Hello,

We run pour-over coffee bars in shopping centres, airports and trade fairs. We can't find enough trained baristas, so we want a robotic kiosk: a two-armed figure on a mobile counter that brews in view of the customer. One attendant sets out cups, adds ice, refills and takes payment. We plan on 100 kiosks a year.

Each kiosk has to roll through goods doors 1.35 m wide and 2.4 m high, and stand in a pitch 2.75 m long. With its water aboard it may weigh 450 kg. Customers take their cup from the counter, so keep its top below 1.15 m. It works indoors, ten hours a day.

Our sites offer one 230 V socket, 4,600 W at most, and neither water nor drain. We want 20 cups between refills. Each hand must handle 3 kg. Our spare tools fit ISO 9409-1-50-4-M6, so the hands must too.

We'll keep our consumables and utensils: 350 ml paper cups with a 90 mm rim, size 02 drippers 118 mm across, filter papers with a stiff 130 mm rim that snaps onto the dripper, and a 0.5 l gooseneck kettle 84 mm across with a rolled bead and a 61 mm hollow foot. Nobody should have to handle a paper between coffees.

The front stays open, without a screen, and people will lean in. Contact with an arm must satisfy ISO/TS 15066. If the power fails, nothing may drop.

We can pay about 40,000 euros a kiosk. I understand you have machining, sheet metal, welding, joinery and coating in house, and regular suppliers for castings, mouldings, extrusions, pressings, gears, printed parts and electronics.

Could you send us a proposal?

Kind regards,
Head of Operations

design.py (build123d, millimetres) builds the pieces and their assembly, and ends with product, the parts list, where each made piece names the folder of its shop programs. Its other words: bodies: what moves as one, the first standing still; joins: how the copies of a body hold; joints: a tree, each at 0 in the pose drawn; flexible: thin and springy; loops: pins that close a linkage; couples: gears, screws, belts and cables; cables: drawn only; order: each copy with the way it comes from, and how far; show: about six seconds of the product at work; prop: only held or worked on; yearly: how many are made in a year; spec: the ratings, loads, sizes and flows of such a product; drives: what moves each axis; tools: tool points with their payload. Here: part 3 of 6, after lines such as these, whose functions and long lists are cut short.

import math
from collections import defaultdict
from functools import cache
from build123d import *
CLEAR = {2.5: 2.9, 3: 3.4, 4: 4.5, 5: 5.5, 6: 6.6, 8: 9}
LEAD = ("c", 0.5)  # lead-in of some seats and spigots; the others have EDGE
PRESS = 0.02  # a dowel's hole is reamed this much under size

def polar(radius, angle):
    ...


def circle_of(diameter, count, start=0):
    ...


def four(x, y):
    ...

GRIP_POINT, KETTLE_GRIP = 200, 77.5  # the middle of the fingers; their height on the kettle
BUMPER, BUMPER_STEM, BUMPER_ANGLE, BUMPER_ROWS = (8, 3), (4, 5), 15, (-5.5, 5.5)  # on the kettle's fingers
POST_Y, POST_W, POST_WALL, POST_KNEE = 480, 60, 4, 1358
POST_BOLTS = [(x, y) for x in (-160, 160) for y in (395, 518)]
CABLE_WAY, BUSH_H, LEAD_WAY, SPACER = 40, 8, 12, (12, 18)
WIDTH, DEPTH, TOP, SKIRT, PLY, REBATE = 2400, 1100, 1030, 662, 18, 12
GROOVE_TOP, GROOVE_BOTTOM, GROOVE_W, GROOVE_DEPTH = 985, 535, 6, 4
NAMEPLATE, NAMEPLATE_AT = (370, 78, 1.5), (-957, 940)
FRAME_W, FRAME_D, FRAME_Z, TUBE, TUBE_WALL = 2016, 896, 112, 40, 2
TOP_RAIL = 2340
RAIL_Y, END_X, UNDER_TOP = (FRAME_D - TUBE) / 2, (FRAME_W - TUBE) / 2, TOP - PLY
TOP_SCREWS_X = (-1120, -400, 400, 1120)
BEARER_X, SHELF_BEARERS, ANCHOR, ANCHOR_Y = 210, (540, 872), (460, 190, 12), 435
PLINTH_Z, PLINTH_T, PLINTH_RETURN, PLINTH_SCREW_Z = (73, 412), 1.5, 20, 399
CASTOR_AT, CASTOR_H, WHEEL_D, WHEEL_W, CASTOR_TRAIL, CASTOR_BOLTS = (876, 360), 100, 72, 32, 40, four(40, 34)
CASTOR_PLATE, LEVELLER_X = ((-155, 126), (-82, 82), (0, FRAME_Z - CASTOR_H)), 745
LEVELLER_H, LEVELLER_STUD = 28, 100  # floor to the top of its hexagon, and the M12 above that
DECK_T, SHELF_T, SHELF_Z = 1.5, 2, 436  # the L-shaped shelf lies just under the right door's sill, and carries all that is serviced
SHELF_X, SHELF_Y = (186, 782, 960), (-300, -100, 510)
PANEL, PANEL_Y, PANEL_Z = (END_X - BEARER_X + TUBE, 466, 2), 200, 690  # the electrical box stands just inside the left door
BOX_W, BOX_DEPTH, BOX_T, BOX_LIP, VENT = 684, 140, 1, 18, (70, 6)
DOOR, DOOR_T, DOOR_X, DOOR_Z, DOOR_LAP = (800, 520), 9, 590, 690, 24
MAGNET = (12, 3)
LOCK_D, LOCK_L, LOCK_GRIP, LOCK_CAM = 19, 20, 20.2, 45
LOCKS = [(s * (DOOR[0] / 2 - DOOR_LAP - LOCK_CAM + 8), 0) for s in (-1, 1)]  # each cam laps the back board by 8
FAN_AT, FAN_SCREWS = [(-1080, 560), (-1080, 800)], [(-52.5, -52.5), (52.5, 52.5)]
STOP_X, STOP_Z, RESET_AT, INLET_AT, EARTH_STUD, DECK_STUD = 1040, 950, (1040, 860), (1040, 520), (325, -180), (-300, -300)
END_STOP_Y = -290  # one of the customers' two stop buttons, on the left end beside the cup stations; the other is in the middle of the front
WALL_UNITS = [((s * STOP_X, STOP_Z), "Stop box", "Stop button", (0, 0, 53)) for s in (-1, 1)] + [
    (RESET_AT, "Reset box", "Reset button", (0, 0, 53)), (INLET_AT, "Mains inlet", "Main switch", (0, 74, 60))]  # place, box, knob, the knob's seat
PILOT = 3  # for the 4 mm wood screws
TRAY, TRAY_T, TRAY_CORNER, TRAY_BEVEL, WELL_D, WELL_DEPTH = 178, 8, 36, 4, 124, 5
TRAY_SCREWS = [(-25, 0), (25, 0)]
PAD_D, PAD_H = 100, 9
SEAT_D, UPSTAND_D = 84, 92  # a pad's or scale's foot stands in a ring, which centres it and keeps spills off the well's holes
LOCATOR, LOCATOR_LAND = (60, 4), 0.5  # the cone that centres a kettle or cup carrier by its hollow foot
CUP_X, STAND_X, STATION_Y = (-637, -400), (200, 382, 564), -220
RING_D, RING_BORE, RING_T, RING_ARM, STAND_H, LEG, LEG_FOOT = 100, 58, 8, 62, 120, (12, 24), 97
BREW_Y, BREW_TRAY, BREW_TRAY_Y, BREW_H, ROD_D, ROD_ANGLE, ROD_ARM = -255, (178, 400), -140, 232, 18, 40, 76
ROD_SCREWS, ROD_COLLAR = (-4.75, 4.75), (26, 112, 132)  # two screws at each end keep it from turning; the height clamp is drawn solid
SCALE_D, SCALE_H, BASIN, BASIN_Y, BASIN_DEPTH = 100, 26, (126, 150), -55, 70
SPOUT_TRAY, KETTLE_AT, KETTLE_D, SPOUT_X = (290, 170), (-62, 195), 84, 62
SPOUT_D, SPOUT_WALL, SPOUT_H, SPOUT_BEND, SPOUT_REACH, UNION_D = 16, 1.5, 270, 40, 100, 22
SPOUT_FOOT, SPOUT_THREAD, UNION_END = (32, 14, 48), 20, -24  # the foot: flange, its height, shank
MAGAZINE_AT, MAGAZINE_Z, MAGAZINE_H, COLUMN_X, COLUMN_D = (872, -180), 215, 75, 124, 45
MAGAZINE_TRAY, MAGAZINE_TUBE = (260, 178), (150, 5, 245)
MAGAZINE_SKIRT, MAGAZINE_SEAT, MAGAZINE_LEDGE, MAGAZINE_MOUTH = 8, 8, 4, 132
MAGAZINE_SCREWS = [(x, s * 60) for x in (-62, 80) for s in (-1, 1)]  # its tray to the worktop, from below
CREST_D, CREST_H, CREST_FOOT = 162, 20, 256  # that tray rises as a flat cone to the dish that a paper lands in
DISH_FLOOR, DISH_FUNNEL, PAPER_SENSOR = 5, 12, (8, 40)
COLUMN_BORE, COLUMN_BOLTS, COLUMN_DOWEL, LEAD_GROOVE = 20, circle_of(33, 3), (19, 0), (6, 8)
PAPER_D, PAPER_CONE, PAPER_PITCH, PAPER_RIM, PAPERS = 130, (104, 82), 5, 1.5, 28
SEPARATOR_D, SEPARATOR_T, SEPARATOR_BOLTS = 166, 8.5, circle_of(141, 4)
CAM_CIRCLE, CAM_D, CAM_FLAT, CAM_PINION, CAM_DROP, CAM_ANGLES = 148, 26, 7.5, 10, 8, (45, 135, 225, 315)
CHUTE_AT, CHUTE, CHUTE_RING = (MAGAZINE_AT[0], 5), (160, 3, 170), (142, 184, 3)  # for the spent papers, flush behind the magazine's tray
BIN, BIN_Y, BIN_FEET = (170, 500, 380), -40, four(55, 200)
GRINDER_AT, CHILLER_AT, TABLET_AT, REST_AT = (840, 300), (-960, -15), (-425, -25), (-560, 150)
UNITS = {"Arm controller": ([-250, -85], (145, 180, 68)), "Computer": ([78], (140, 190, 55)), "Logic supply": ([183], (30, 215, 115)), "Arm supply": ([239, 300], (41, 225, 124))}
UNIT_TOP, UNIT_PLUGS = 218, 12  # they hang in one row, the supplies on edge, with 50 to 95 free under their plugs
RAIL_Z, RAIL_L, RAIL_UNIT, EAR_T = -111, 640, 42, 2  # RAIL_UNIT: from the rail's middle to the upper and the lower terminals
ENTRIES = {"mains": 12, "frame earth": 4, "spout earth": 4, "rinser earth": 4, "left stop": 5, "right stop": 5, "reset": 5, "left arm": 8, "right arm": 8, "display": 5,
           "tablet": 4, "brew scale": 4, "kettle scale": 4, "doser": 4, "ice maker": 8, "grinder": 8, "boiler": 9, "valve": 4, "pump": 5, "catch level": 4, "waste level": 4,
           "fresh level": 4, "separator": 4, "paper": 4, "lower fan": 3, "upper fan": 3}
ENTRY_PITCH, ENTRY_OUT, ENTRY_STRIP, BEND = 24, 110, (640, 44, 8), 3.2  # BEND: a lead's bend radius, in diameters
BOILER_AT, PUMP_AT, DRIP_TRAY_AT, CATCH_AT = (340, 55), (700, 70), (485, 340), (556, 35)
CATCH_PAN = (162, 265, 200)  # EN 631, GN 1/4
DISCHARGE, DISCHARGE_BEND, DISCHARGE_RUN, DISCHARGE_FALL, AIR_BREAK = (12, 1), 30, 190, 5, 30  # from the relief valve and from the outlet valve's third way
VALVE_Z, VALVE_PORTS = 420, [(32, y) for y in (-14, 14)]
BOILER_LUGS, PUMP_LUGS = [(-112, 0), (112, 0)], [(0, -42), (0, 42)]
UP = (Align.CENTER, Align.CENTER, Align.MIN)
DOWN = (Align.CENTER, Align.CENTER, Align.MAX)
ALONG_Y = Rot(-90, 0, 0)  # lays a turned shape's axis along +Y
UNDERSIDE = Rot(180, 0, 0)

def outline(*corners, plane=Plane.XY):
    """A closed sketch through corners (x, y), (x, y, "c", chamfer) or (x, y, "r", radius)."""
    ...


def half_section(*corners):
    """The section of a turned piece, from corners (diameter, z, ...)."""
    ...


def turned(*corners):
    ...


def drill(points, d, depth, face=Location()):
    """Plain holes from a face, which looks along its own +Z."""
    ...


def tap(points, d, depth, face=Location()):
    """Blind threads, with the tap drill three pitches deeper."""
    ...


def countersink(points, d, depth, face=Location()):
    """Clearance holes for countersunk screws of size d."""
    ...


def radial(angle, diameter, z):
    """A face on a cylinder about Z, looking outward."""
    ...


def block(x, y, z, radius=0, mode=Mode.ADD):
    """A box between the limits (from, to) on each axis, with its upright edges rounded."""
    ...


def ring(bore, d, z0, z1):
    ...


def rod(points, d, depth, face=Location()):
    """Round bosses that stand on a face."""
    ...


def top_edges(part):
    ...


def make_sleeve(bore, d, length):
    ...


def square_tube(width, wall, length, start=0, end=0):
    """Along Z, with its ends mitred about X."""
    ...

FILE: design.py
# ---------------------------------------------------------------- frame and plinth

SILL_L, CROSS_L, UPRIGHT_Z = FRAME_W - 4, FRAME_D - 2 * TUBE, FRAME_Z + TUBE
UPRIGHT_L = UNDER_TOP - TUBE - UPRIGHT_Z
ANCHOR_Z = UNDER_TOP - TUBE - ANCHOR[2]
PLINTH_SCREW = PLINTH_RETURN / 2 - 1  # off the upright's middle
PANEL_SCREWS_Z = (PANEL_Z - 190, PANEL_Z + 190)
PANEL_POSTS = [(x, PANEL_Y - TUBE / 2) for x in (-END_X, -BEARER_X)]
SHELF_LEG = SHELF_Z - UPRIGHT_Z - DECK_T
SHEET_PILOT = 3.3  # for the 4.2 mm tapping screws


@cache
def make_frame_tube(length):
    with BuildPart() as tube:
        square_tube(TUBE, TUBE_WALL, length)
    return tube.part


@cache
def make_top_rail():
    with BuildPart() as rail:
        add(make_frame_tube(TOP_RAIL))
        countersink([(0, TOP_RAIL / 2 + x) for x in TOP_SCREWS_X], 4, TUBE, Pos(0, -TUBE / 2, 0) * Rot(90, 0, 0))
    return rail.part


@cache
def make_upright():
    """As at the front left corner: the plinth is screwed to -X and -Y, the electrical panel to +Y."""
    with BuildPart() as tube:
        add(make_frame_tube(UPRIGHT_L))
        z = PLINTH_SCREW_Z - UPRIGHT_Z
        drill([(PLINTH_SCREW, z)], SHEET_PILOT, TUBE_WALL + 1, Pos(0, -TUBE / 2, 0) * Rot(90, 0, 0))
        drill([(z, PLINTH_SCREW)], SHEET_PILOT, TUBE_WALL + 1, Pos(-TUBE / 2, 0, 0) * Rot(0, -90, 0))
        drill([(0, UPRIGHT_Z - z) for z in PANEL_SCREWS_Z], SHEET_PILOT, TUBE_WALL + 1, Pos(0, TUBE / 2, 0) * ALONG_Y)
    return tube.part


def flat_plate(width, depth, thick, radius, *holes):
    """A rectangle about the origin, with (points, diameter) cut through it."""
    block((-width / 2, width / 2), (-depth / 2, depth / 2), (0, thick), radius)
    for points, d in holes:
        drill(points, d, thick, Pos(0, 0, thick))


@cache
def make_anchor_plate():
    with BuildPart() as plate:
        flat_plate(*ANCHOR, 10, ([(x, y - ANCHOR_Y) for x, y in POST_BOLTS], 8), ([(0, POST_Y - ANCHOR_Y)], CABLE_WAY))
    return plate.part


@cache
def make_post_spacer():
    return make_sleeve(*SPACER, TOP - ANCHOR_Z - ANCHOR[2])


@cache
def make_castor_plate():
    """The origin is on the castor's axis."""
    with BuildPart() as plate:
        block(*CASTOR_PLATE, 8)
        for points, d in ((CASTOR_BOLTS, 8), ([(LEVELLER_X - CASTOR_AT[0], 0)], 12)):
            drill(points, d, CASTOR_PLATE[2][1], Pos(0, 0, CASTOR_PLATE[2][1]))
    return plate.part


DECK = (2 * END_X - TUBE - 4, FRAME_D - 10, DECK_T)
BOILER_SCREWS = [(BOILER_AT[0] + x, BOILER_AT[1] + y) for x, y in BOILER_LUGS]
PUMP_SCREWS = [(PUMP_AT[0] + y, PUMP_AT[1] - x) for x, y in PUMP_LUGS]  # its head looks forward


@cache
def make_deck():
    with BuildPart() as deck:
        flat_plate(*DECK, 0, (four(LEVELLER_X, CASTOR_AT[1]), 18), ([DECK_STUD], CLEAR[5]))
        with BuildSketch():
            with Locations((0, RAIL_Y), (0, -RAIL_Y), PANEL_POSTS[1]):
                Rectangle(TUBE + 14, TUBE + 14)
            with Locations((-600, 0)):  # air comes in here
                with GridLocations(40, 0, 9, 1):
                    SlotOverall(300, 10, rotation=90)
        extrude(amount=DECK_T, mode=Mode.SUBTRACT)
    return deck.part


@cache
def make_shelf():
    (left, step, right), (front, middle, back) = SHELF_X, SHELF_Y
    with BuildPart() as shelf:
        extrude(outline(*[(*corner, "r", 10) for corner in ((left, middle), (step, middle), (step, front), (right, front), (right, back), (left, back))]), SHELF_T)
        drill(BIN_FEET, 32, SHELF_T, Pos(MAGAZINE_AT[0], BIN_Y, SHELF_T))
        drill(BOILER_SCREWS + PUMP_SCREWS, SHEET_PILOT, SHELF_T, Pos(0, 0, SHELF_T))
    return shelf.part


PANEL_X = -(END_X + BEARER_X) / 2
PANEL_SCREWS = [(x - PANEL_X, z - PANEL_Z) for x, _ in PANEL_POSTS for z in PANEL_SCREWS_Z]
RAIL_SCREWS = [(-RAIL_L / 2 + 10, 0), (RAIL_L / 2 - 10, 0)]
BOX_SCREWS = four(BOX_W / 2 + BOX_T + BOX_LIP / 2, 150)
ENTRY_X = {name: (k - (len(ENTRIES) - 1) / 2) * ENTRY_PITCH for k, name in enumerate(ENTRIES)}

ENTRY_SEAT, ENTRY_SCREWS = Pos(0, -PANEL[1] / 2 - PANEL[2], PANEL[2] + ENTRY_OUT) * Rot(90, 0, 0), four(200, 16)


def unit_screws(size):
    return [(s * (size[0] / 2 - 6), s * (size[1] / 2 + 6)) for s in (-1, 1)]


@cache
def make_electrical_panel():
    """The box's back, floor and drip roof. Seen from the side that carries the units, its X is the counter's -X."""
    units = [(dx - x, dz + UNIT_TOP - size[1] / 2) for places, size in UNITS.values() for x in places for dx, dz in unit_screws(size)]
    (width, high, t), edge = PANEL, PANEL[2] + BOX_DEPTH + 6
    with BuildPart() as panel:
        extrude(outline((-high / 2 - t, edge), (-high / 2 - t, 0, "r", 2 * t), (high / 2 + t, 0, "r", 2 * t), (high / 2 + t, edge), (high / 2, edge), (high / 2, t, "r", t),
                        (-high / 2, t, "r", t), (-high / 2, edge), plane=Plane.YZ), width / 2, both=True)
        for points, d in ((PANEL_SCREWS, CLEAR[4]), (units + BOX_SCREWS, SHEET_PILOT), ([(x, RAIL_Z) for x, _ in RAIL_SCREWS] + [EARTH_STUD], CLEAR[5])):
            drill(points, d, t, Pos(0, 0, t))
        drill(ENTRY_SCREWS, SHEET_PILOT, t, ENTRY_SEAT)
        drill([(x, 0) for x in ENTRY_X.values()], 18, t, ENTRY_SEAT)
    return panel.part


@cache
def make_electrical_cover():
    """Shuts the box on three sides, and comes out through the door. Its vents pass no finger, and none faces the water."""
    t, half = BOX_T, BOX_W / 2
    side = [(half, BOX_DEPTH, "r", t), (half, 0, "r", 2 * t), (half + t + BOX_LIP, 0), (half + t + BOX_LIP, t), (half + t, t, "r", t), (half + t, BOX_DEPTH + t, "r", 2 * t)]
    with BuildPart() as cover:
        extrude(outline(*side, *[(-x, *rest) for x, *rest in side[::-1]], plane=Plane.XZ), PANEL[1] / 2 - 2.5, both=True)
        drill(BOX_SCREWS, CLEAR[4], t, Pos(0, 0, t))
        with BuildSketch(Plane.XY.offset(BOX_DEPTH)):
            with Locations((0, -170), (0, 170)):
                with GridLocations(VENT[0] + 20, 3 * VENT[1], 7, 3):
                    SlotOverall(*VENT)
        extrude(amount=t, mode=Mode.SUBTRACT)
    return cover.part


@cache
def make_plinth_front():
    """Front and back alike. The inside of its face is y = 0, and the returns point to +Y."""
    t, half = PLINTH_T, FRAME_W / 2
    with BuildPart() as sheet:
        extrude(outline((-half - t, PLINTH_RETURN), (-half - t, -t, "r", 2 * t), (half + t, -t, "r", 2 * t), (half + t, PLINTH_RETURN), (half, PLINTH_RETURN),
                        (half, 0, "r", t), (-half, 0, "r", t), (-half, PLINTH_RETURN)), PLINTH_Z[1] - PLINTH_Z[0], dir=(0, 0, 1))
        drill([(s * (END_X - PLINTH_SCREW), PLINTH_SCREW_Z - PLINTH_Z[0]) for s in (-1, 1)], CLEAR[4], t, Pos(0, -t, 0) * Rot(90, 0, 0))
    return sheet.part


@cache
def make_plinth_end():
    high = PLINTH_Z[1] - PLINTH_Z[0]
    with BuildPart() as sheet:
        flat_plate(FRAME_D - 2 * PLINTH_RETURN - 1, high, PLINTH_T, 0, ([(s * (RAIL_Y - PLINTH_SCREW), PLINTH_SCREW_Z - PLINTH_Z[0] - high / 2) for s in (-1, 1)], CLEAR[4]))
    return sheet.part


@cache
def make_castor_top():
    with BuildPart() as top:
        flat_plate(100, 86, 4, 8, (CASTOR_BOLTS, CLEAR[8]))
        revolve(half_section((0, -17), (28, -17), (28, -14), (12, -14), (12, -9), (58, -9, "c", 2), (58, 0), (0, 0)), Axis.Z)
    return top.part


@cache
def make_castor_fork():
    """The origin is on the swivel's axis at the floor; the wheel trails toward -X."""
    top, half = CASTOR_H - 13.2, WHEEL_W / 2 + 1
    with BuildPart() as fork:
        extrude(outline((28, top), (-30, top), (-CASTOR_TRAIL - 14, WHEEL_D / 2 - 10, "r", 11), (-CASTOR_TRAIL + 12, WHEEL_D / 2 - 14, "r", 11), (28, top - 14, "r", 10),
                        plane=Plane.XZ), half + 4, both=True)
        block((-80, 40), (-half, half), (0, top - 4.6), mode=Mode.SUBTRACT)
        drill([(0, 0)], 12.4, 5, Pos(0, 0, top))
        axle = Pos(-CASTOR_TRAIL, 0, WHEEL_D / 2) * ALONG_Y
        add(axle * turned((0, -half - 9), (14, -half - 9), (14, -half - 4), (10, -half - 4), (10, half + 4), (14, half + 4), (14, half + 9), (0, half + 9)))
    return fork.part


@cache
def make_castor_wheel():
    half = WHEEL_W / 2
    with BuildPart() as wheel:
        revolve(half_section((10.2, -half - 0.8), (22, -half - 0.8), (26, 4 - half), (50, 4 - half), (54, -half), (WHEEL_D, -half, "r", 5), (WHEEL_D, half, "r", 5), (54, half),
                             (50, half - 4), (26, half - 4), (22, half + 0.8), (10.2, half + 0.8)), Axis.Z)
    return wheel.part


@cache
def make_levelling_foot():
    """The origin is on top of its hexagon."""
    floor = -LEVELLER_H
    with BuildPart() as foot:  # the ball joint in its base is drawn solid
        revolve(half_section((0, floor), (80, floor), (80, floor + 5, "r", 2), (27, floor + 12), (23, floor + 15), (9, floor + 15), (9, -7), (12, -7), (12, LEVELLER_STUD, "c", 1),
                             (0, LEVELLER_STUD)), Axis.Z)
        with BuildSketch():
            RegularPolygon(17 / 2, 6, major_radius=False)
        extrude(amount=-7)
    return foot.part


# ---------------------------------------------------------------- wood casing

SKIRT_H, SKIRT_Z = SKIRT - PLY + REBATE, TOP - SKIRT
END_W = DEPTH - 2 * (PLY - REBATE)
SOFFIT_GAP = 2
SOFFITS = {"long": (WIDTH - 2 * (PLY - REBATE), END_W / 2 - FRAME_D / 2 - PLINTH_T - SOFFIT_GAP),
           "short": (FRAME_D + 2 * (PLINTH_T + SOFFIT_GAP), WIDTH / 2 - PLY + REBATE - FRAME_W / 2 - PLINTH_T - SOFFIT_GAP)}
BREW_AT, SPOUT_AT = (0, BREW_Y), (SPOUT_X, KETTLE_AT[1])
WELLS = [(x, STATION_Y) for x in CUP_X + STAND_X] + [BREW_AT, KETTLE_AT, MAGAZINE_AT]
WELL_SCREWS = [(x + dx, y + dy) for x, y in WELLS[:-1] for dx, dy in TRAY_SCREWS]
COLUMN_WAY = (MAGAZINE_AT[0] + COLUMN_X + 11, MAGAZINE_AT[1])  # the separator's lead passes outside the frame
SIGNAL_WAYS = [(x, y + 30) for x, y in (BREW_AT, KETTLE_AT)] + [(GRINDER_AT[0], 480), (CHILLER_AT[0] + 30, 240)]
DOSER_WAY = (GRINDER_AT[0] + 30, 465)
DOOR_MAGNETS = four(DOOR[0] / 2 - 60, DOOR[1] / 2 - DOOR_LAP / 2)
STOP_SCREWS = [(-24, 0), (24, 0)]
END_STOP = Pos(-END_STOP_Y, STOP_Z - SKIRT_Z - SKIRT_H / 2, PLY)
FRONT_STOP = Pos(0, STOP_Z - SKIRT_Z - SKIRT_H / 2, PLY)


def rebates(width, height, sides):
    """Along the named edges of a board's inner face, which is z = 0."""
    x, y = width / 2, height / 2
    strips = {"W": ((-x, PLY - x), (-y, y)), "E": ((x - PLY, x), (-y, y)), "S": ((-x, x), (-y, PLY - y)), "N": ((-x, x), (y - PLY, y))}
    for side in sides:
        block(*strips[side], (0, REBATE), mode=Mode.SUBTRACT)


def groove(a, b):
    run = (Vector(b) - Vector(a)).normalized() * 12
    with BuildSketch(Plane.XY.offset(PLY), mode=Mode.PRIVATE) as slot:
        SlotCenterPoint(tuple((Vector(a) + Vector(b)) / 2)[:2], tuple(Vector(b) + run)[:2], GROOVE_W)
    extrude(Pos(0, 0, PLY) * slot.sketch_local, -GROOVE_DEPTH, mode=Mode.SUBTRACT)


@cache
def make_worktop():
    face = Pos(0, 0, PLY)
    with BuildPart() as board:
        flat_plate(WIDTH, DEPTH, PLY, 0, (POST_BOLTS + [COLUMN_WAY], 20), ([(0, POST_Y)], CABLE_WAY), ([SPOUT_AT], SPOUT_THREAD + 1),
                   (SIGNAL_WAYS + [DOSER_WAY, TABLET_AT, MAGAZINE_AT], LEAD_WAY), ([CHUTE_AT], CHUTE[0] + 7))
        drill([CHUTE_AT], CHUTE_RING[1] + 1, CHUTE_RING[2], face)
        drill(MAGAZINE_SCREWS, CLEAR[4], PLY, face * Pos(*MAGAZINE_AT))
        rebates(WIDTH, DEPTH, "NESW")
        block((-BASIN[0] / 2 - 1, BASIN[0] / 2 + 1), (BASIN_Y - BASIN[1] / 2 - 1, BASIN_Y + BASIN[1] / 2 + 1), (0, PLY), 21, mode=Mode.SUBTRACT)
        for s in (-1, 1):
            groove((s * GROOVE_TOP, -DEPTH / 2), (s * GROOVE_TOP, DEPTH / 2))
        drill(WELL_SCREWS, PILOT, 15, face)
        drill([(x, s * RAIL_Y) for x in TOP_SCREWS_X for s in (-1, 1)], PILOT, 15, UNDERSIDE)
    return board.part


@cache
def make_front_board():
    with BuildPart() as board:
        flat_plate(WIDTH, SKIRT_H, PLY, 0)
        drill([(0, 0)], 16, PLY, FRONT_STOP)
        drill(STOP_SCREWS, CLEAR[4], PLY, FRONT_STOP)
        rebates(WIDTH, SKIRT_H, "ESW")
        for s in (-1, 1):
            groove((s * GROOVE_BOTTOM, -SKIRT_H / 2), (s * GROOVE_TOP, SKIRT - SKIRT_H / 2))
    return board.part


@cache
def make_end_board(stop=False):
    with BuildPart() as board:
        flat_plate(END_W, SKIRT_H, PLY, 0)
        if stop:
            drill([(0, 0)], 16, PLY, END_STOP)
            drill(STOP_SCREWS, CLEAR[4], PLY, END_STOP)
        rebates(END_W, SKIRT_H, "S")
    return board.part


def on_back(x, z):
    """A place on the back board, seen from behind."""
    return -x, z - SKIRT_Z - SKIRT_H / 2


@cache
def make_back_board():
    face = Pos(0, 0, PLY)
    units = [on_back(*at) for at, *_ in WALL_UNITS]
    with BuildPart() as board:
        flat_plate(WIDTH, SKIRT_H, PLY, 0, (units, 16), ([(x + dx, y) for x, y in units for dx, _ in STOP_SCREWS], CLEAR[4]))
        rebates(WIDTH, SKIRT_H, "ESW")
        for s in (-1, 1):
            x, y = on_back(s * DOOR_X, DOOR_Z)
            for lap, floor in ((-1, PLY - DOOR_T), (DOOR_LAP, 0)):
                w, h = DOOR[0] / 2 - lap, DOOR[1] / 2 - lap
                block((x - w, x + w), (y - h, y + h), (floor, PLY), 11, mode=Mode.SUBTRACT)
            drill(DOOR_MAGNETS, MAGNET[0] + 0.2, MAGNET[1], Pos(x, y, PLY - DOOR_T))
        for x, y in (on_back(*at) for at in FAN_AT):
            with BuildSketch():
                with Locations((x, y)):
                    with GridLocations(0, 18, 1, 5):
                        SlotOverall(90, 10)
            extrude(amount=PLY, mode=Mode.SUBTRACT)
            drill([(x + dx, -y - dy) for dx, dy in FAN_SCREWS], PILOT, 15, UNDERSIDE)
    return board.part


@cache
def make_door():
    with BuildPart() as door:
        flat_plate(*DOOR, DOOR_T, 10, (LOCKS, LOCK_D + 0.2))
        with BuildSketch():  # finger grip
            with Locations((0, DOOR[1] / 2 - 60)):
                SlotOverall(110, 24)
        extrude(amount=DOOR_T, mode=Mode.SUBTRACT)
        drill(DOOR_MAGNETS, MAGNET[0] + 0.2, MAGNET[1], UNDERSIDE)
    return door.part


@cache
def make_soffit(kind):
    with BuildPart() as strip:
        flat_plate(*SOFFITS[kind], PLY, 0)
    return strip.part


@cache
def make_nameplate():
    with BuildPart() as plate:
        flat_plate(*NAMEPLATE, 6)
    return plate.part


# ---------------------------------------------------------------- stations

WELL_FLOOR = TRAY_T - WELL_DEPTH
LEG_RISE = STAND_H - RING_T - TRAY_T
LEG_LEAN = math.degrees(math.atan2(LEG_FOOT - RING_ARM, LEG_RISE))
LEG_SCREWS, LEG_ANGLE = (-6, 6), -45
ROD_SEAT, ROD_L = Rot(0, 0, ROD_ANGLE) * Pos(ROD_ARM, 0, TRAY_T), BREW_H - RING_T - TRAY_T
ROD_CLAMP = radial(-90 - ROD_ANGLE, ROD_COLLAR[0], sum(ROD_COLLAR[1:]) / 2)
# Trays, about the middle of their well: limits in X and Y
TRAYS = {"cup": ((-TRAY / 2, TRAY / 2), (-TRAY / 2, TRAY / 2)), "stand": ((-TRAY / 2, TRAY / 2), (-TRAY / 2, TRAY / 2)),
         "brew": ((-TRAY / 2, TRAY / 2), (BREW_TRAY_Y - BREW_Y - BREW_TRAY[1] / 2, BREW_TRAY_Y - BREW_Y + BREW_TRAY[1] / 2)),
         "spout": ((-KETTLE_AT[0] - SPOUT_TRAY[0] / 2, -KETTLE_AT[0] + SPOUT_TRAY[0] / 2), (-SPOUT_TRAY[1] / 2, SPOUT_TRAY[1] / 2)),
         "magazine": ((-TRAY / 2, MAGAZINE_TRAY[0] - TRAY / 2), (-MAGAZINE_TRAY[1] / 2, MAGAZINE_TRAY[1] / 2))}


@cache
def make_tray(kind):
    face = Pos(0, 0, TRAY_T)
    with BuildPart() as tray:
        block(*TRAYS[kind], (0, TRAY_T), TRAY_CORNER)
        chamfer(top_edges(tray), TRAY_BEVEL)
        drill([(0, 0)], SEAT_D + 0.4, WELL_DEPTH, face)
        add(ring(UPSTAND_D, WELL_D, WELL_FLOOR, TRAY_T), mode=Mode.SUBTRACT)
        countersink(TRAY_SCREWS, 4, WELL_FLOOR, Pos(0, 0, WELL_FLOOR))
        if kind in ("brew", "spout"):
            drill([(0, 30)], LEAD_WAY, TRAY_T, face)
        if kind == "stand":
            countersink([(LEG_FOOT, y) for y in LEG_SCREWS], 4, TRAY_T, Rot(0, 0, LEG_ANGLE) * UNDERSIDE)
        if kind == "brew":
            countersink([(ROD_ARM, y) for y in ROD_SCREWS], 4, TRAY_T, Rot(0, 0, ROD_ANGLE) * UNDERSIDE)
            y = BASIN_Y - BREW_Y
            block((-BASIN[0] / 2 - 0.5, BASIN[0] / 2 + 0.5), (y - BASIN[1] / 2 - 0.5, y + BASIN[1] / 2 + 0.5), (0, TRAY_T), 20.5, mode=Mode.SUBTRACT)
        if kind == "spout":
            drill([(SPOUT_X - KETTLE_AT[0], 0)], SPOUT_THREAD + 0.5, TRAY_T, face)
    return tray.part


DISH_D = PAPER_D + 2


@cache
def make_magazine_tray():
    """Only fresh papers touch its closed dish. The funnel gathers a rim that falls 13 off the middle, and the upturned dripper centres the cone as it takes it."""
    face = Pos(0, 0, CREST_H)
    with BuildPart() as tray:
        block(*TRAYS["magazine"], (0, CREST_H), TRAY_CORNER)
        add(turned((CREST_D, CREST_H), (CREST_FOOT, TRAY_T), (2 * CREST_FOOT, TRAY_T), (2 * CREST_FOOT, CREST_H)), mode=Mode.SUBTRACT)
        add(turned((0, DISH_FLOOR), (DISH_D, DISH_FLOOR), (DISH_D, CREST_H - DISH_FUNNEL), (DISH_D + 2 * DISH_FUNNEL, CREST_H), (0, CREST_H)), mode=Mode.SUBTRACT)
        drill([(0, 0)], PAPER_SENSOR[0] + 0.1, CREST_H, face)
        drill([(COLUMN_X, 0)], COLUMN_D + 0.5, CREST_H - TRAY_T, face)
        drill([(COLUMN_X, 0)], COLUMN_BORE - 4, CREST_H, face)
        tap(MAGAZINE_SCREWS, 4, 9, UNDERSIDE)
        countersink(COLUMN_BOLTS, 6, TRAY_T, Pos(COLUMN_X, 0) * UNDERSIDE)
    return tray.part


@cache
def make_paper_sensor():
    with BuildPart() as sensor:  # it looks up into the cone's point, and so tells a paper that is missing or lies askew
        Cylinder(PAPER_SENSOR[0] / 2, PAPER_SENSOR[1], align=DOWN)
    return sensor.part


@cache
def make_pad():
    (d, high), under = LOCATOR, WELL_DEPTH + 0.5
    with BuildPart() as pad:
        revolve(half_section((0, 0), (SEAT_D, 0, *LEAD), (SEAT_D, under), (PAD_D, under), (PAD_D, PAD_H, "c", 2), (d, PAD_H), (d - 2 * high, PAD_H + high), (0, PAD_H + high)), Axis.Z)
    return pad.part


@cache
def make_locator():
    d, high = LOCATOR
    with BuildPart() as cone:
        Cylinder(d / 2 - LOCATOR_LAND, high, align=UP)
        chamfer(top_edges(cone), high - LOCATOR_LAND)
    return cone.part


@cache
def make_chute():
    d, wall, length = CHUTE
    return make_sleeve(d - 2 * wall, d, length)


@cache
def make_chute_ring():
    """A spent paper goes in with 6 to spare all round. The arm shifts the upturned dripper 10 aside and lifts it, and the ring's lip strips the paper off."""
    return make_sleeve(*CHUTE_RING)


@cache
def make_stand_leg():
    """Along Z, leaning toward -X as it stands."""
    thick, wide = LEG
    length, drop = math.hypot(LEG_FOOT - RING_ARM, LEG_RISE), thick / 2 * math.tan(math.radians(LEG_LEAN))
    with BuildPart() as leg:
        extrude(outline((-thick / 2, drop), (thick / 2, -drop), (thick / 2, length - drop), (-thick / 2, length + drop), plane=Plane.XZ), wide / 2, both=True)
        for end in (Rot(0, LEG_LEAN, 0) * UNDERSIDE, Pos(0, 0, length) * Rot(0, LEG_LEAN, 0)):
            tap([(0, y) for y in LEG_SCREWS], 4, 7.5, end)
    return leg.part


def dripper_ring(reach):
    with BuildSketch(mode=Mode.PRIVATE) as shape:
        Circle(RING_D / 2)
        with Locations((reach / 2, 0)):
            RectangleRounded(reach, LEG[1], 5)
        fillet([v for v in shape.vertices() if abs(math.hypot(v.X, v.Y) - RING_D / 2) < 0.01 and v.X > 0 and abs(v.Y) > 1], 8)
        Circle(RING_BORE / 2, mode=Mode.SUBTRACT)
    extrude(shape.sketch, RING_T)


@cache
def make_stand_ring():
    with BuildPart() as holder:
        dripper_ring(RING_ARM + 8)
        countersink([(RING_ARM, y) for y in LEG_SCREWS], 4, RING_T, Pos(0, 0, RING_T))
    return holder.part


@cache
def make_brew_ring():
    with BuildPart() as holder:
        dripper_ring(ROD_ARM + 11)
        countersink([(ROD_ARM, y) for y in ROD_SCREWS], 4, RING_T, Pos(0, 0, RING_T))
    return holder.part


def brew_rod_section():
    d, low, high = ROD_COLLAR
    return half_section((0, 0), (ROD_D, 0), (ROD_D, low), (d, low, *LEAD), (d, high, *LEAD), (ROD_D, high), (ROD_D, ROD_L), (0, ROD_L))


@cache
def make_brew_rod():
    with BuildPart() as post:
        revolve(brew_rod_section(), Axis.Z)
        for end in (UNDERSIDE, Pos(0, 0, ROD_L)):
            tap([(0, y) for y in ROD_SCREWS], 4, 9, end)
        tap([(0, 0)], 6, 11, ROD_CLAMP)
    return post.part


@cache
def make_spout_foot():
    d, high, shank = SPOUT_FOOT
    with BuildPart() as foot:
        revolve(half_section((10, -shank), (SPOUT_THREAD, -shank, "c", 1.2), (SPOUT_THREAD, -11), (17.6, -11), (17.6, -7), (SPOUT_THREAD, -7), (SPOUT_THREAD, 0), (d, 0), (d, high, "c", 3),
                             (SPOUT_D + 0.1, high), (SPOUT_D + 0.1, 2), (10, 2)), Axis.Z)
    return foot.part


SPOUT_RISE = SPOUT_H - TRAY_T - 2


@cache
def make_spout():
    with BuildPart() as tube:
        with BuildLine(Plane.XZ) as way:
            FilletPolyline((0, 0), (0, SPOUT_RISE), (-SPOUT_REACH, SPOUT_RISE), radius=SPOUT_BEND)
        with BuildSketch():
            Circle(SPOUT_D / 2)
            Circle(SPOUT_D / 2 - SPOUT_WALL, mode=Mode.SUBTRACT)
        sweep(path=way.line)
    return tube.part


@cache
def make_nozzle():
    """Compression elbow: the tube's end is at the origin, and the outlet points down."""
    reach = SPOUT_X - KETTLE_AT[0] - SPOUT_REACH
    with BuildPart() as elbow:
        add(Rot(0, 90, 0) * turned((0, -reach - 10), (UNION_D - 3, -reach - 10, "c", 2), (UNION_D - 3, -6), (UNION_D, -6), (UNION_D, 14, "c", 1.5), (SPOUT_D, 14), (SPOUT_D, 0),
                                   (10, 0), (10, -reach - 5), (0, -reach - 5)))
        rod([(-reach, 0)], 12, 15, Pos(0, 0, -22))
        drill([(-reach, 0)], 6, 22, Pos(0, 0, 0))
    return elbow.part


COLUMN_H, COLUMN_SPIGOT = MAGAZINE_Z + MAGAZINE_SKIRT - TRAY_T, (30, 48)
MAGAZINE_TOP, MAGAZINE_ARM = MAGAZINE_H - MAGAZINE_SKIRT, COLUMN_SPIGOT[1] + 0.5
MAGAZINE_CEILING = MAGAZINE_TOP - MAGAZINE_SEAT - MAGAZINE_LEDGE
COLUMN_PORT = radial(180, COLUMN_SPIGOT[0], COLUMN_H + LEAD_GROOVE[1] - LEAD_GROOVE[0] / 2)


def column_section():
    d, high = COLUMN_SPIGOT
    return half_section((0, 0), (COLUMN_D, 0, *LEAD), (COLUMN_D, COLUMN_H, *LEAD), (d, COLUMN_H), (d, COLUMN_H + high, "c", 1), (0, COLUMN_H + high))


@cache
def make_column():
    with BuildPart() as column:
        revolve(column_section(), Axis.Z)
        tap([(0, 0)], 8, 18, Pos(0, 0, COLUMN_H + COLUMN_SPIGOT[1]))
        tap(COLUMN_BOLTS, 6, 14, UNDERSIDE)
        drill([COLUMN_DOWEL], 3 - PRESS, 7, Pos(0, 0, COLUMN_H))
        drill([(0, 0)], COLUMN_BORE, COLUMN_H + 10, UNDERSIDE)  # for the separator's lead
        drill([(0, 0)], LEAD_GROOVE[0], 8, COLUMN_PORT)
    return column.part


@cache
def make_column_cap():
    with BuildPart() as cap:
        revolve(half_section((CLEAR[8], 0), (COLUMN_D - 7, 0, *LEAD), (COLUMN_D - 7, 9), (COLUMN_D, 9, *LEAD), (COLUMN_D, 18, "c", 2), (14, 18), (14, 9), (CLEAR[8], 9)), Axis.Z)
    return cap.part


def magazine_section(z, inset):
    return outline(*[(x, y, "r", 32 - inset) for x, y in four(95 - inset, 89 - inset)], plane=Plane.XY.offset(z))


def magazine_shoulder(wall):
    """The cones that bevel the body's corners below, and rise from them to the tube."""
    top, foot = MAGAZINE_TOP - wall, CAM_CIRCLE + 46 - 2 * wall
    return turned((0, -40), (foot, -40), (foot, wall / 2 - MAGAZINE_SKIRT), (240, wall / 2), (240, top - 30), (MAGAZINE_TUBE[0] + 6, top), (0, top))


def magazine_outside():
    """z = 0 is the parting, and the shoulder of the column."""
    with BuildPart() as body:
        loft([magazine_section(*step) for step in ((-MAGAZINE_SKIRT, 1.5), (0, 0), (MAGAZINE_TOP, 1.5))], ruled=True)
        add(magazine_shoulder(0), mode=Mode.INTERSECT)
        with BuildSketch():
            with Locations((COLUMN_X - 20, 0)):
                RectangleRounded(92, 52, 12)
        extrude(amount=MAGAZINE_ARM, taper=1.5)
    return body.part


def magazine_hollow(mouth=MAGAZINE_MOUTH):
    with BuildPart() as hollow:
        loft([magazine_section(*step) for step in ((-MAGAZINE_SKIRT, 4.5), (MAGAZINE_CEILING, 5.6))], ruled=True)
        add(magazine_shoulder(6), mode=Mode.INTERSECT)
        rod([(0, 0)], mouth, MAGAZINE_TOP)
    return hollow.part


@cache
def make_magazine_body():
    with BuildPart() as body:
        add(magazine_outside())
        add(magazine_hollow(), mode=Mode.SUBTRACT)
        drill([(0, 0)], MAGAZINE_TUBE[0] + 0.6, MAGAZINE_SEAT, Pos(0, 0, MAGAZINE_TOP))
        drill([(COLUMN_X, 0)], COLUMN_SPIGOT[0] + 0.1, MAGAZINE_ARM, Pos(0, 0, MAGAZINE_ARM))
        drill(SEPARATOR_BOLTS, 3, MAGAZINE_LEDGE, Pos(0, 0, MAGAZINE_CEILING + MAGAZINE_LEDGE))
        drill([COLUMN_DOWEL], 3, 7, Pos(COLUMN_X, 0) * UNDERSIDE)
        block((78, COLUMN_X), (-LEAD_GROOVE[0] / 2, LEAD_GROOVE[0] / 2), (-MAGAZINE_SKIRT, LEAD_GROOVE[1]), mode=Mode.SUBTRACT)
    return body.part


@cache
def make_paper_guide():
    with BuildPart() as guide:  # open below
        block((-122, -84), (-30, 30), (-MAGAZINE_SKIRT, 42), 8)
        block((-119.5, -86.5), (-27.5, 27.5), (-MAGAZINE_SKIRT, 39.5), 5.5, mode=Mode.SUBTRACT)
        add(magazine_outside(), mode=Mode.SUBTRACT)
    return guide.part


@cache
def make_magazine_tube():
    d, wall, high = MAGAZINE_TUBE
    return make_sleeve(d - 2 * wall, d, high)


@cache
def make_magazine_lid():
    d = MAGAZINE_TUBE[0]
    with BuildPart() as lid:
        revolve(half_section((0, 0), (d + 0.6, 0), (d + 0.6, -13, *LEAD), (d + 6, -13), (d + 6, 3, "c", 1), (0, 3)), Axis.Z)
    return lid.part


# ---------------------------------------------------------------- bought units and the things the arms handle


@cache
def make_case(width, height, depth):
    """A boxed unit, screwed to the electrical panel from the front by two ears"""
    ears = unit_screws((width, height))
    with BuildPart() as case:
        block((-width / 2, width / 2), (-height / 2, height / 2), (0, depth), 3)
        block((14 - width / 2, width / 2 - 2), (-height / 2 - UNIT_PLUGS, -height / 2 + 3), (4, depth - 3))  # its sockets and terminals are one block
        for x, y in ears:
            block((x - 6, x + 6), sorted((0, y + math.copysign(6, y))), (0, EAR_T))
        drill(ears, CLEAR[4], EAR_T, Pos(0, 0, EAR_T))
    return case.part


@cache
def make_cable_entry():
    with BuildPart() as strip:
        flat_plate(*ENTRY_STRIP, 5, (ENTRY_SCREWS, CLEAR[4]), *[([(-ENTRY_X[name], 0)], d) for name, d in ENTRIES.items()])
    return strip.part


@cache
def make_din_rail():
    with BuildPart() as rail:  # EN 60715, 35 x 7.5
        half = [(13.5, 0), (13.5, 6.5), (17.5, 6.5), (17.5, 7.5), (12.5, 7.5), (12.5, 1)]
        extrude(outline(*half, *[(-y, z) for y, z in half[::-1]], plane=Plane.YZ), RAIL_L / 2, both=True)
        drill(RAIL_SCREWS, CLEAR[5], 1, Pos(0, 0, 1))
    return rail.part


@cache
def make_rail_unit(width):
    with BuildPart() as unit:
        half = [(17.5, 7.5), (17.5, 6.5), (16, 6.5), (16, 4), (RAIL_UNIT, 4), (RAIL_UNIT, 52), (23, 52), (23, 70)]
        extrude(outline(*half, *[(-y, z) for y, z in half[::-1]], plane=Plane.YZ), width / 2, both=True)
    return unit.part


@cache
def make_wall_box():
    with BuildPart() as box:
        block((-34, 34), (-34, 34), (0, 53), 6)
        drill(STOP_SCREWS, 4, 9, UNDERSIDE)
        drill([(0, 0)], 22.2, 10, Pos(0, 0, 53))
    return box.part


@cache
def make_stop_button():
    with BuildPart() as button:
        revolve(half_section((0, -10), (22, -10), (22, 0), (29, 0), (29, 12), (20, 12), (20, 20), (40, 20), (40, 32, "r", 8), (0, 34)), Axis.Z)
    return button.part


@cache
def make_reset_button():
    with BuildPart() as button:
        revolve(half_section((0, -10), (22, -10), (22, 0), (29, 0), (29, 12, "c", 1), (23, 12), (23, 10), (0, 10)), Axis.Z)
    return button.part


@cache
def make_main_switch():
    with BuildPart() as knob:
        Cylinder(27, 8, align=UP)
        block((-6, 6), (-27, 27), (8, 28), 4)
    return knob.part


@cache
def make_inlet():
    with BuildPart() as inlet:
        block((-36, 36), (-36, 110), (0, 12), 6)
        block((-36, 36), (42, 110), (12, 60), 6)
        revolve(half_section((0, 12), (58, 12), (58, 62), (52, 62), (52, 26), (0, 26)), Axis.Z)
        rod(circle_of(25, 3, 270), 6, 30, Pos(0, 0, 26))
        drill(STOP_SCREWS, 4, 9, UNDERSIDE)
    return inlet.part


@cache
def make_fan():
    with BuildPart() as fan:
        flat_plate(120, 120, 25, 6, ([(0, 0)], 116))
        countersink([(s * x, y) for x, y in FAN_SCREWS for s in (-1, 1)], 4, 25, Pos(0, 0, 25))
        Cylinder(21, 25, align=UP)
        Box(118, 5, 2.5, align=UP)
        with Locations((0, 0, 14)):
            with PolarLocations(37, 7):
                Box(36, 26, 1.5, rotation=(35, 0, 0))
    return fan.part


DISCHARGE_PORTS = [Pos(*at, VALVE_Z) * Rot(0, 90 + DISCHARGE_FALL, 0) for at in VALVE_PORTS]
DISCHARGE_DROP = VALVE_Z - polar(DISCHARGE_RUN, DISCHARGE_FALL)[1] - CATCH_PAN[2] - AIR_BREAK


@cache
def make_boiler():
    with BuildPart() as boiler:
        flat_plate(250, 40, 3, 5, (BOILER_LUGS, CLEAR[4]))
        revolve(half_section((0, 0), (190, 0), (190, 400, "r", 30), (60, 400), (60, 440), (0, 440)), Axis.Z)
        for port in DISCHARGE_PORTS:  # compression unions
            rod([(0, 0)], 20, 30, port * Pos(0, 0, -14))
            drill([(0, 0)], DISCHARGE[0], 16, port * Pos(0, 0, 16))
    return boiler.part


@cache
def make_discharge_pipe():
    """It falls all the way, and ends in the open over the catch pan"""
    d, wall = DISCHARGE
    across, along = polar(DISCHARGE_DROP, DISCHARGE_FALL)
    with BuildPart() as pipe:
        with BuildLine(Plane.XZ) as way:
            FilletPolyline((0, 0), (0, DISCHARGE_RUN), (across, DISCHARGE_RUN + along), radius=DISCHARGE_BEND)
        with BuildSketch():
            Circle(d / 2)
            Circle(d / 2 - wall, mode=Mode.SUBTRACT)
        sweep(path=way.line)
    return pipe.part


FLOAT_AT = (0, CATCH_PAN[1] / 2 - 40)


@cache
def make_catch_pan():
    (x, y), high = (size / 2 for size in CATCH_PAN[:2]), CATCH_PAN[2]
    with BuildPart() as pan:
        block((13 - x, x - 13), (13 - y, y - 13), (0, high), 20)
        block((-x, x), (-y, y), (high - 1, high), 20)
        block((14 - x, x - 14), (14 - y, y - 14), (1, high), 19, mode=Mode.SUBTRACT)
    return pan.part


@cache
def make_float_switch():
    """Its clip goes over the pan's rim, whose top is z = 0."""
    edge = CATCH_PAN[1] / 2 - FLOAT_AT[1]
    with BuildPart() as switch:
        block((-10, 10), (-10, edge + 2), (0, 2))
        block((-10, 10), (edge - 10, edge + 2), (-3, 0))
        block((-10, 10), (edge - 10, edge), (-1, 0), mode=Mode.SUBTRACT)
        revolve(half_section((0, -70), (24, -70, "c", 2), (24, -45, "c", 2), (8, -45), (8, 10), (0, 10)), Axis.Z)
    return switch.part


@cache
def make_pump():
    with BuildPart() as pump:
        flat_plate(80, 104, 3, 6, (PUMP_LUGS, CLEAR[4]))
        block((-30, 30), (-20, 20), (3, 20))
        add(Pos(0, 0, 42) * Rot(0, 90, 0) * turned((0, -80), (58, -80, "c", 3), (58, 30), (68, 30), (68, 80, "c", 6), (0, 80)))
    return pump.part


@cache
def make_canister():
    with BuildPart() as canister:
        block((-115, 115), (-145, 145), (0, 360), 35)
        fillet(top_edges(canister), 25)
        rod([(0, 0)], 60, 35, Pos(0, 0, 360))
    return canister.part


@cache
def make_drip_tray():
    with BuildPart() as tray:  # EN 631, GN 1/1
        block((-250, 250), (-148, 148), (0, 20), 20)
        block((-265, 265), (-162.5, 162.5), (19, 20), 20)
        block((-249, 249), (-147, 147), (1, 20), 19, mode=Mode.SUBTRACT)
    return tray.part

@cache
def make_bin():
    width, length, high = BIN
    with BuildPart() as tub:
        block((-width / 2, width / 2), (-length / 2, length / 2), (0, high), 25)
        block((2 - width / 2, width / 2 - 2), (2 - length / 2, length / 2 - 2), (3, high), 23, mode=Mode.SUBTRACT)
        rod(BIN_FEET, 28, 3, UNDERSIDE)
    return tub.part


CAM_SEATS = [Rot(0, 0, angle) * Pos(CAM_CIRCLE / 2, 0) for angle in CAM_ANGLES]


@cache
def make_separator():
    """The ring that holds the gear and the four cams, with the motor under the first. z = 0 is its underside."""
    low = -CAM_DROP - 3
    with BuildPart() as motor:
        block((13.6, 16), (-5, 5), (low, 2))
        block((5, 16), (-5, 5), (0, 1.5))
        block((0, 16), (-5, 5), (low - 2, low))
        rod([(0, 0)], 14, 34, Pos(0, 0, low - 34))
    with BuildPart() as case:
        add([ring(MAGAZINE_MOUTH, SEPARATOR_D, 0, SEPARATOR_T), CAM_SEATS[0] * motor.part])
        add(ring(CAM_CIRCLE + CAM_PINION - 0.2, SEPARATOR_D - 2.8, 1.9, 6.6), mode=Mode.SUBTRACT)
        for seat in CAM_SEATS:
            drill([(0, 0)], CAM_PINION + 1, 4.7, seat * Pos(0, 0, 6.6))
            drill([(0, 0)], 4.1, SEPARATOR_T - low + 6, seat * Pos(0, 0, SEPARATOR_T))
        drill(SEPARATOR_BOLTS, CLEAR[3], SEPARATOR_T, Pos(0, 0, SEPARATOR_T))
    return case.part


@cache
def make_separator_gear():
    return ring(CAM_CIRCLE + CAM_PINION + 0.1, SEPARATOR_D - 3, 2, 6.5)  # its fine teeth and the pinions' are smooth faces


@cache
def make_separator_cam():
    """The lowest rim lies on its shelf. In half a turn the blade enters under the next rim, and the shelf's flat lets the lowest fall."""
    shelf, blade = (-CAM_DROP - 2, -CAM_DROP), (PAPER_PITCH - CAM_DROP - 2.5, PAPER_PITCH - CAM_DROP - 0.5)
    with BuildPart() as cam:
        for heights, flat in ((shelf, (CAM_FLAT, CAM_D)), (blade, (-CAM_D, -CAM_FLAT))):
            rod([(0, 0)], CAM_D, heights[1] - heights[0], Pos(0, 0, heights[0]))
            block(flat, (-CAM_D, CAM_D), heights, mode=Mode.SUBTRACT)
        rod([(0, 0)], 4, SEPARATOR_T + CAM_DROP + 8, Pos(0, 0, -CAM_DROP - 8.5))
        rod([(0, 0)], CAM_PINION, 4.5, Pos(0, 0, 2))
    return cam.part


@cache
def make_basin():
    width, length = BASIN
    with BuildPart() as basin:
        block((-width / 2, width / 2), (-length / 2, length / 2), (-BASIN_DEPTH, 0), 20)
        block((-width / 2 - 6, width / 2 + 6), (-length / 2 - 6, length / 2 + 6), (0, 1.5), 26)
        block((1.5 - width / 2, width / 2 - 1.5), (1.5 - length / 2, length / 2 - 1.5), (1.5 - BASIN_DEPTH, 2), 18.5, mode=Mode.SUBTRACT)
        revolve(half_section((3, -BASIN_DEPTH - 20), (14, -BASIN_DEPTH - 20), (14, -12), (22, -12), (22, -6, "c", 2), (3, -6)), Axis.Z)
        with Locations((0, 0, -10)):  # the star that a vessel presses down
            with PolarLocations(28, 6):
                Box(40, 9, 3)
        rod([(0, 50)], 20, 20, Pos(0, 0, -BASIN_DEPTH - 20))
        drill([(0, 50)], 16, 24, Pos(0, 0, 3 - BASIN_DEPTH))
    return basin.part


@cache
def make_scale():
    with BuildPart() as scale:
        revolve(half_section((0, 0), (SEAT_D, 0), (SEAT_D, SCALE_H - 12), (SCALE_D, SCALE_H - 12, "r", 2), (SCALE_D, SCALE_H, "r", 4), (0, SCALE_H)), Axis.Z)
    return scale.part


GRINDER_MOTOR = Pos(0, 0, 435) * Rot(90, 0, 0)  # Z toward the customer
DOSER_AT, HOPPER_AT, GRINDER_SCREWS = Pos(0, -110, 520), Pos(-45, -100, 600), circle_of(136, 2)


@cache
def make_grinder():
    section = lambda z, width, depth, y: outline(*[(a, b, "r", 22) for a, b in four(width / 2, depth / 2)], plane=Plane((0, y, z)))
    with BuildPart() as grinder:
        loft([section(0, 235, 280, 0), section(16, 228, 274, 0), section(42, 150, 190, 10)], ruled=True)
        loft([section(42, 150, 190, 10), section(380, 92, 120, 0)])
        add(GRINDER_MOTOR * turned((0, -150), (150, -150, "r", 30), (150, 70), (164, 70), (164, 140, "r", 10), (128, 180, "r", 10), (0, 180)))
        rod([(0, -110)], 62, 40, Pos(0, 0, 480))
        extrude(outline((-85, 0), (85, 0), (55, 13, "r", 40), (-55, 13, "r", 40), plane=Plane.XZ), 150, both=True, mode=Mode.SUBTRACT)  # the arch between its feet
        block((-120, 120), (-145, 145), (0, 4), mode=Mode.SUBTRACT)
        rod(four(100, 118), 24, 4)  # rubber feet
        rod(GRINDER_SCREWS, 24, 40, GRINDER_MOTOR * Pos(0, 0, 138))
        drill(GRINDER_SCREWS, 13, 8, GRINDER_MOTOR * Pos(0, 0, 180))
        rod(GRINDER_SCREWS, 10, 5, GRINDER_MOTOR * Pos(0, 0, 172))
        add(GRINDER_MOTOR * ring(161, 166, 104, 105.5), mode=Mode.SUBTRACT)  # the seam of the burr housing
        for angle in (-40, -140):
            drill([(0, 0)], 12, 4, GRINDER_MOTOR * radial(angle, 164, 122))
        for z in (75, 112):  # its on and off buttons
            rod([(0, 0)], 26, 20, Pos(-58, 0, z) * Rot(0, -90, 0))
        for z, x in ((205, 59), (255, 55)):  # two small buttons and the rating plate on its right
            rod([(0, 0)], 16, 6, Pos(x, 0, z) * Rot(0, 90, 0))
        block((66, 72), (-30, 40), (92, 122))
    return grinder.part


@cache
def make_grinder_dial():
    with BuildPart() as dial:
        revolve(half_section((0, 0), (112, 0), (112, 12, "c", 3), (86, 12), (76, 34, "r", 8), (26, 34), (26, 46, "r", 5), (0, 46)), Axis.Z)
        with Locations((0, 0, 12)):  # the ticks of the grind setting
            with PolarLocations(48, 32):
                Box(7, 1.2, 1, mode=Mode.SUBTRACT)
    return dial.part


GRINDER_CHUTE, CUP_FORK, DOSING_CUP = Pos(0, -112, 353), -67, (58, 72, 102)  # the cup's foot, its width under the lip, and its height to there


@cache
def make_grinder_chute():
    truss = outline((-24, -4), (30, -4), (44, -50), (34, -112, "r", 4), (22, -112, "r", 4), (14, CUP_FORK - 8), (-4, CUP_FORK - 8), plane=Plane.YZ)
    windows = [outline(*corners, plane=Plane.YZ) for corners in (((-12, -14), (18, -14), (2, -58)), ((26, -18), (36, -52), (10, -62)))]
    with BuildPart() as chute:
        extrude(truss, 50, both=True)
        extrude(windows[0] + windows[1], 50, both=True, mode=Mode.SUBTRACT)
        block((-43, 43), (-50, 50), (-120, -12), mode=Mode.SUBTRACT)
        block((-43, 43), (-30, 43), (CUP_FORK - 8, CUP_FORK))  # the fork that holds the dosing cup
        with BuildSketch(Plane.XY.offset(CUP_FORK)):
            SlotCenterPoint((0, -30), (0, 0), DOSING_CUP[1] + 1)
        extrude(amount=-8, mode=Mode.SUBTRACT)
        revolve(half_section((28, -58), (34, -58), (44, 0), (0, 0), (0, -20), (28, -20)), Axis.Z)
    return chute.part


@cache
def make_dosing_cup():
    foot, d, high = DOSING_CUP
    with BuildPart() as cup:
        revolve(half_section((0, -high), (foot, -high, "r", 3), (d, 0), (d + 7, 0), (d + 7, 2), (d - 1.6, 2), (foot - 1.6, 0.8 - high, "r", 2.2), (0, 0.8 - high)), Axis.Z)
    return cup.part


@cache
def make_doser():
    """The arm from its base to the hopper's collar is the load cell."""
    neck = Pos(-45, 10)
    with BuildPart() as doser:
        block((-110, 45), (-48, 48), (0, 12), 8)
        block((-35, 45), (-38, 38), (12, 44), 6)
        block((-100, 45), (-48, 48), (44, 56), 8)
        extrude(outline((-12, 82), (10, 82, "r", 6), (10, 56), (34, 56), (34, 96, "r", 14), (-12, 96), plane=Plane.XZ.offset(-10)), 18, both=True)
        add(neck * turned((0, 56), (58, 56), (68, 80), (78, 80), (78, 96, "c", 2), (0, 96)))
        drill([(0, 0)], 70, 16, neck * Pos(0, 0, 96))
        block((-135, -70), (-4, 24), (76, 78), 8)  # the hopper's shut-off tab
        block((-130, -112), (1, 19), (76, 78), 5, mode=Mode.SUBTRACT)
    return doser.part


@cache
def make_doser_slide():
    with BuildPart() as slide:
        block((-175, -35), (-38, 38), (12, 44), 4)
    return slide.part


@cache
def make_hopper():
    with BuildPart() as hopper:
        revolve(half_section((64, 0), (70, 0), (70, 22), (205, 160, "r", 110), (222, 238), (216, 238), (199, 161, "r", 107), (64, 23)), Axis.Z)
    return hopper.part


@cache
def make_hopper_lid():
    with BuildPart() as lid:
        revolve(half_section((0, 0), (224, 0), (224, -8), (230, -8), (230, 8, "r", 4), (0, 12)), Axis.Z)
    return lid.part


CHILLER = (330, 370, 36, 395)  # width, depth, the feet, the top of its case


@cache
def make_chiller():
    width, depth, feet, top = CHILLER
    with BuildPart() as case:
        block((-width / 2, width / 2), (-depth / 2, depth / 2), (feet, top), 6)
        rod(four(width / 2 - 35, depth / 2 - 35), 34, feet)
        block((-52, 56), (-depth / 2, 8 - depth / 2), (top - 92, top - 52), mode=Mode.SUBTRACT)
    return case.part


@cache
def make_chiller_lid():
    """With its two latches and the knob."""
    width, depth, _, _ = CHILLER
    with BuildPart() as lid:
        block((-width / 2, width / 2), (-depth / 2 - 3, depth / 2), (0, 10), 6)
        for x in (-118, 118):
            block((x - 13, x + 13), (-depth / 2 - 4, -depth / 2), (-28, 8))
            block((x - 8, x + 8), (-depth / 2 - 10, -depth / 2), (-66, -14), 2)
        add(Pos(20, -60, 10) * turned((0, 0), (20, 0), (20, 8), (36, 14, "r", 4), (36, 34, "r", 10), (0, 34)))
    return lid.part


@cache
def make_chiller_plate():
    with BuildPart() as plate:  # with its two rivets
        block((-23, 23), (0, 18), (0, 1.5), 4)
        rod([(-12, 9), (12, 9)], 8, 3)
    return plate.part


@cache
def make_chiller_handle():
    with BuildPart() as handle:
        block((-54, 54), (-20, 20), (0, 11))
        block((-42, 42), (-13, 6), (3, 11), 3, mode=Mode.SUBTRACT)
    return handle.part


@cache
def make_chiller_panel():
    with BuildPart() as panel:
        block((-40, 40), (-80, 80), (0, 3), 18)
        rod([(0, y) for y in (-56, -32, -8)], 16, 2, Pos(0, 0, 3))
    return panel.part


@cache
def make_tablet():
    """On its kickstand, with the screen toward +Y."""
    with BuildPart() as tablet:
        extrude(outline((58, 0), (68, 0), (-14, 194), (-23, 190), (12, 107), (-74, 0), (-69, 0), (14, 103), plane=Plane.YZ), 140, both=True)
    return tablet.part


def hollow_foot(z=0):
    """The recess under a vessel, from the middle outward."""
    d, high = LOCATOR[0] + 0.6, LOCATOR[1] + 0.3
    return [(0, z + high), (d - 2 * high, z + high), (d, z)]


@cache
def make_kettle():
    d, bead = KETTLE_D, KETTLE_GRIP + BUMPER_ROWS[1] + BUMPER[0] / 2  # its rolled bead lies on the fingers' upper buffers
    with BuildPart() as kettle:
        revolve(half_section(*hollow_foot(), (d, 0, "r", 5), (d, bead), (d + 4, bead, "r", 1.4), (d + 4, bead + 3, "r", 1.4), (d, bead + 3), (d, 104), (d - 6, 112), (d, 125), (d - 2, 125),
                             (d - 8, 112), (d - 2, 104), (d - 2, 1.5, "r", 4), *hollow_foot(1.5)[::-1]), Axis.Z)
        for start, radius, mode in ((d / 2 - 0.9, 3.5, Mode.ADD), (d / 2 - 3, 2.8, Mode.SUBTRACT)):  # the gooseneck, and its bore
            with BuildLine(Plane.XZ) as way:
                FilletPolyline((start, 18), (56, 18), (66, 112), (92, 112), radius=12)
            with BuildSketch(Plane(way.line @ 0, z_dir=way.line % 0)):
                Circle(radius)
            sweep(path=way.line, mode=mode)
    return kettle.part


@cache
def make_server():
    with BuildPart() as server:
        revolve(half_section(*hollow_foot(), (98, 0), (98, 5), (90, 50), (81, 54), (84, 106), (91, 110), (92, 132), (85, 132), (79, 106), (61, 26), (0, 26)), Axis.Z)
        with Locations((0, 0, 31)):  # the skirt's flutes
            with PolarLocations(47.5, 20):
                Box(4, 5, 44, rotation=(0, -5, 0), mode=Mode.SUBTRACT)
        with PolarLocations(46, 4, 45):  # notches in its foot
            Box(12, 22, 10, mode=Mode.SUBTRACT)
        for s in (-1, 1):  # the flats that the fingers take
            block((-30, 30), sorted((s * 39.5, s * 45)), (62, 100), mode=Mode.SUBTRACT)
    return server.part


@cache
def make_cup():
    with BuildPart() as cup:
        revolve(half_section((0, 0), (58, 0), (87, 126), (90, 126), (90, 130), (86, 130), (56.6, 2), (0, 2)), Axis.Z)
    return cup.part
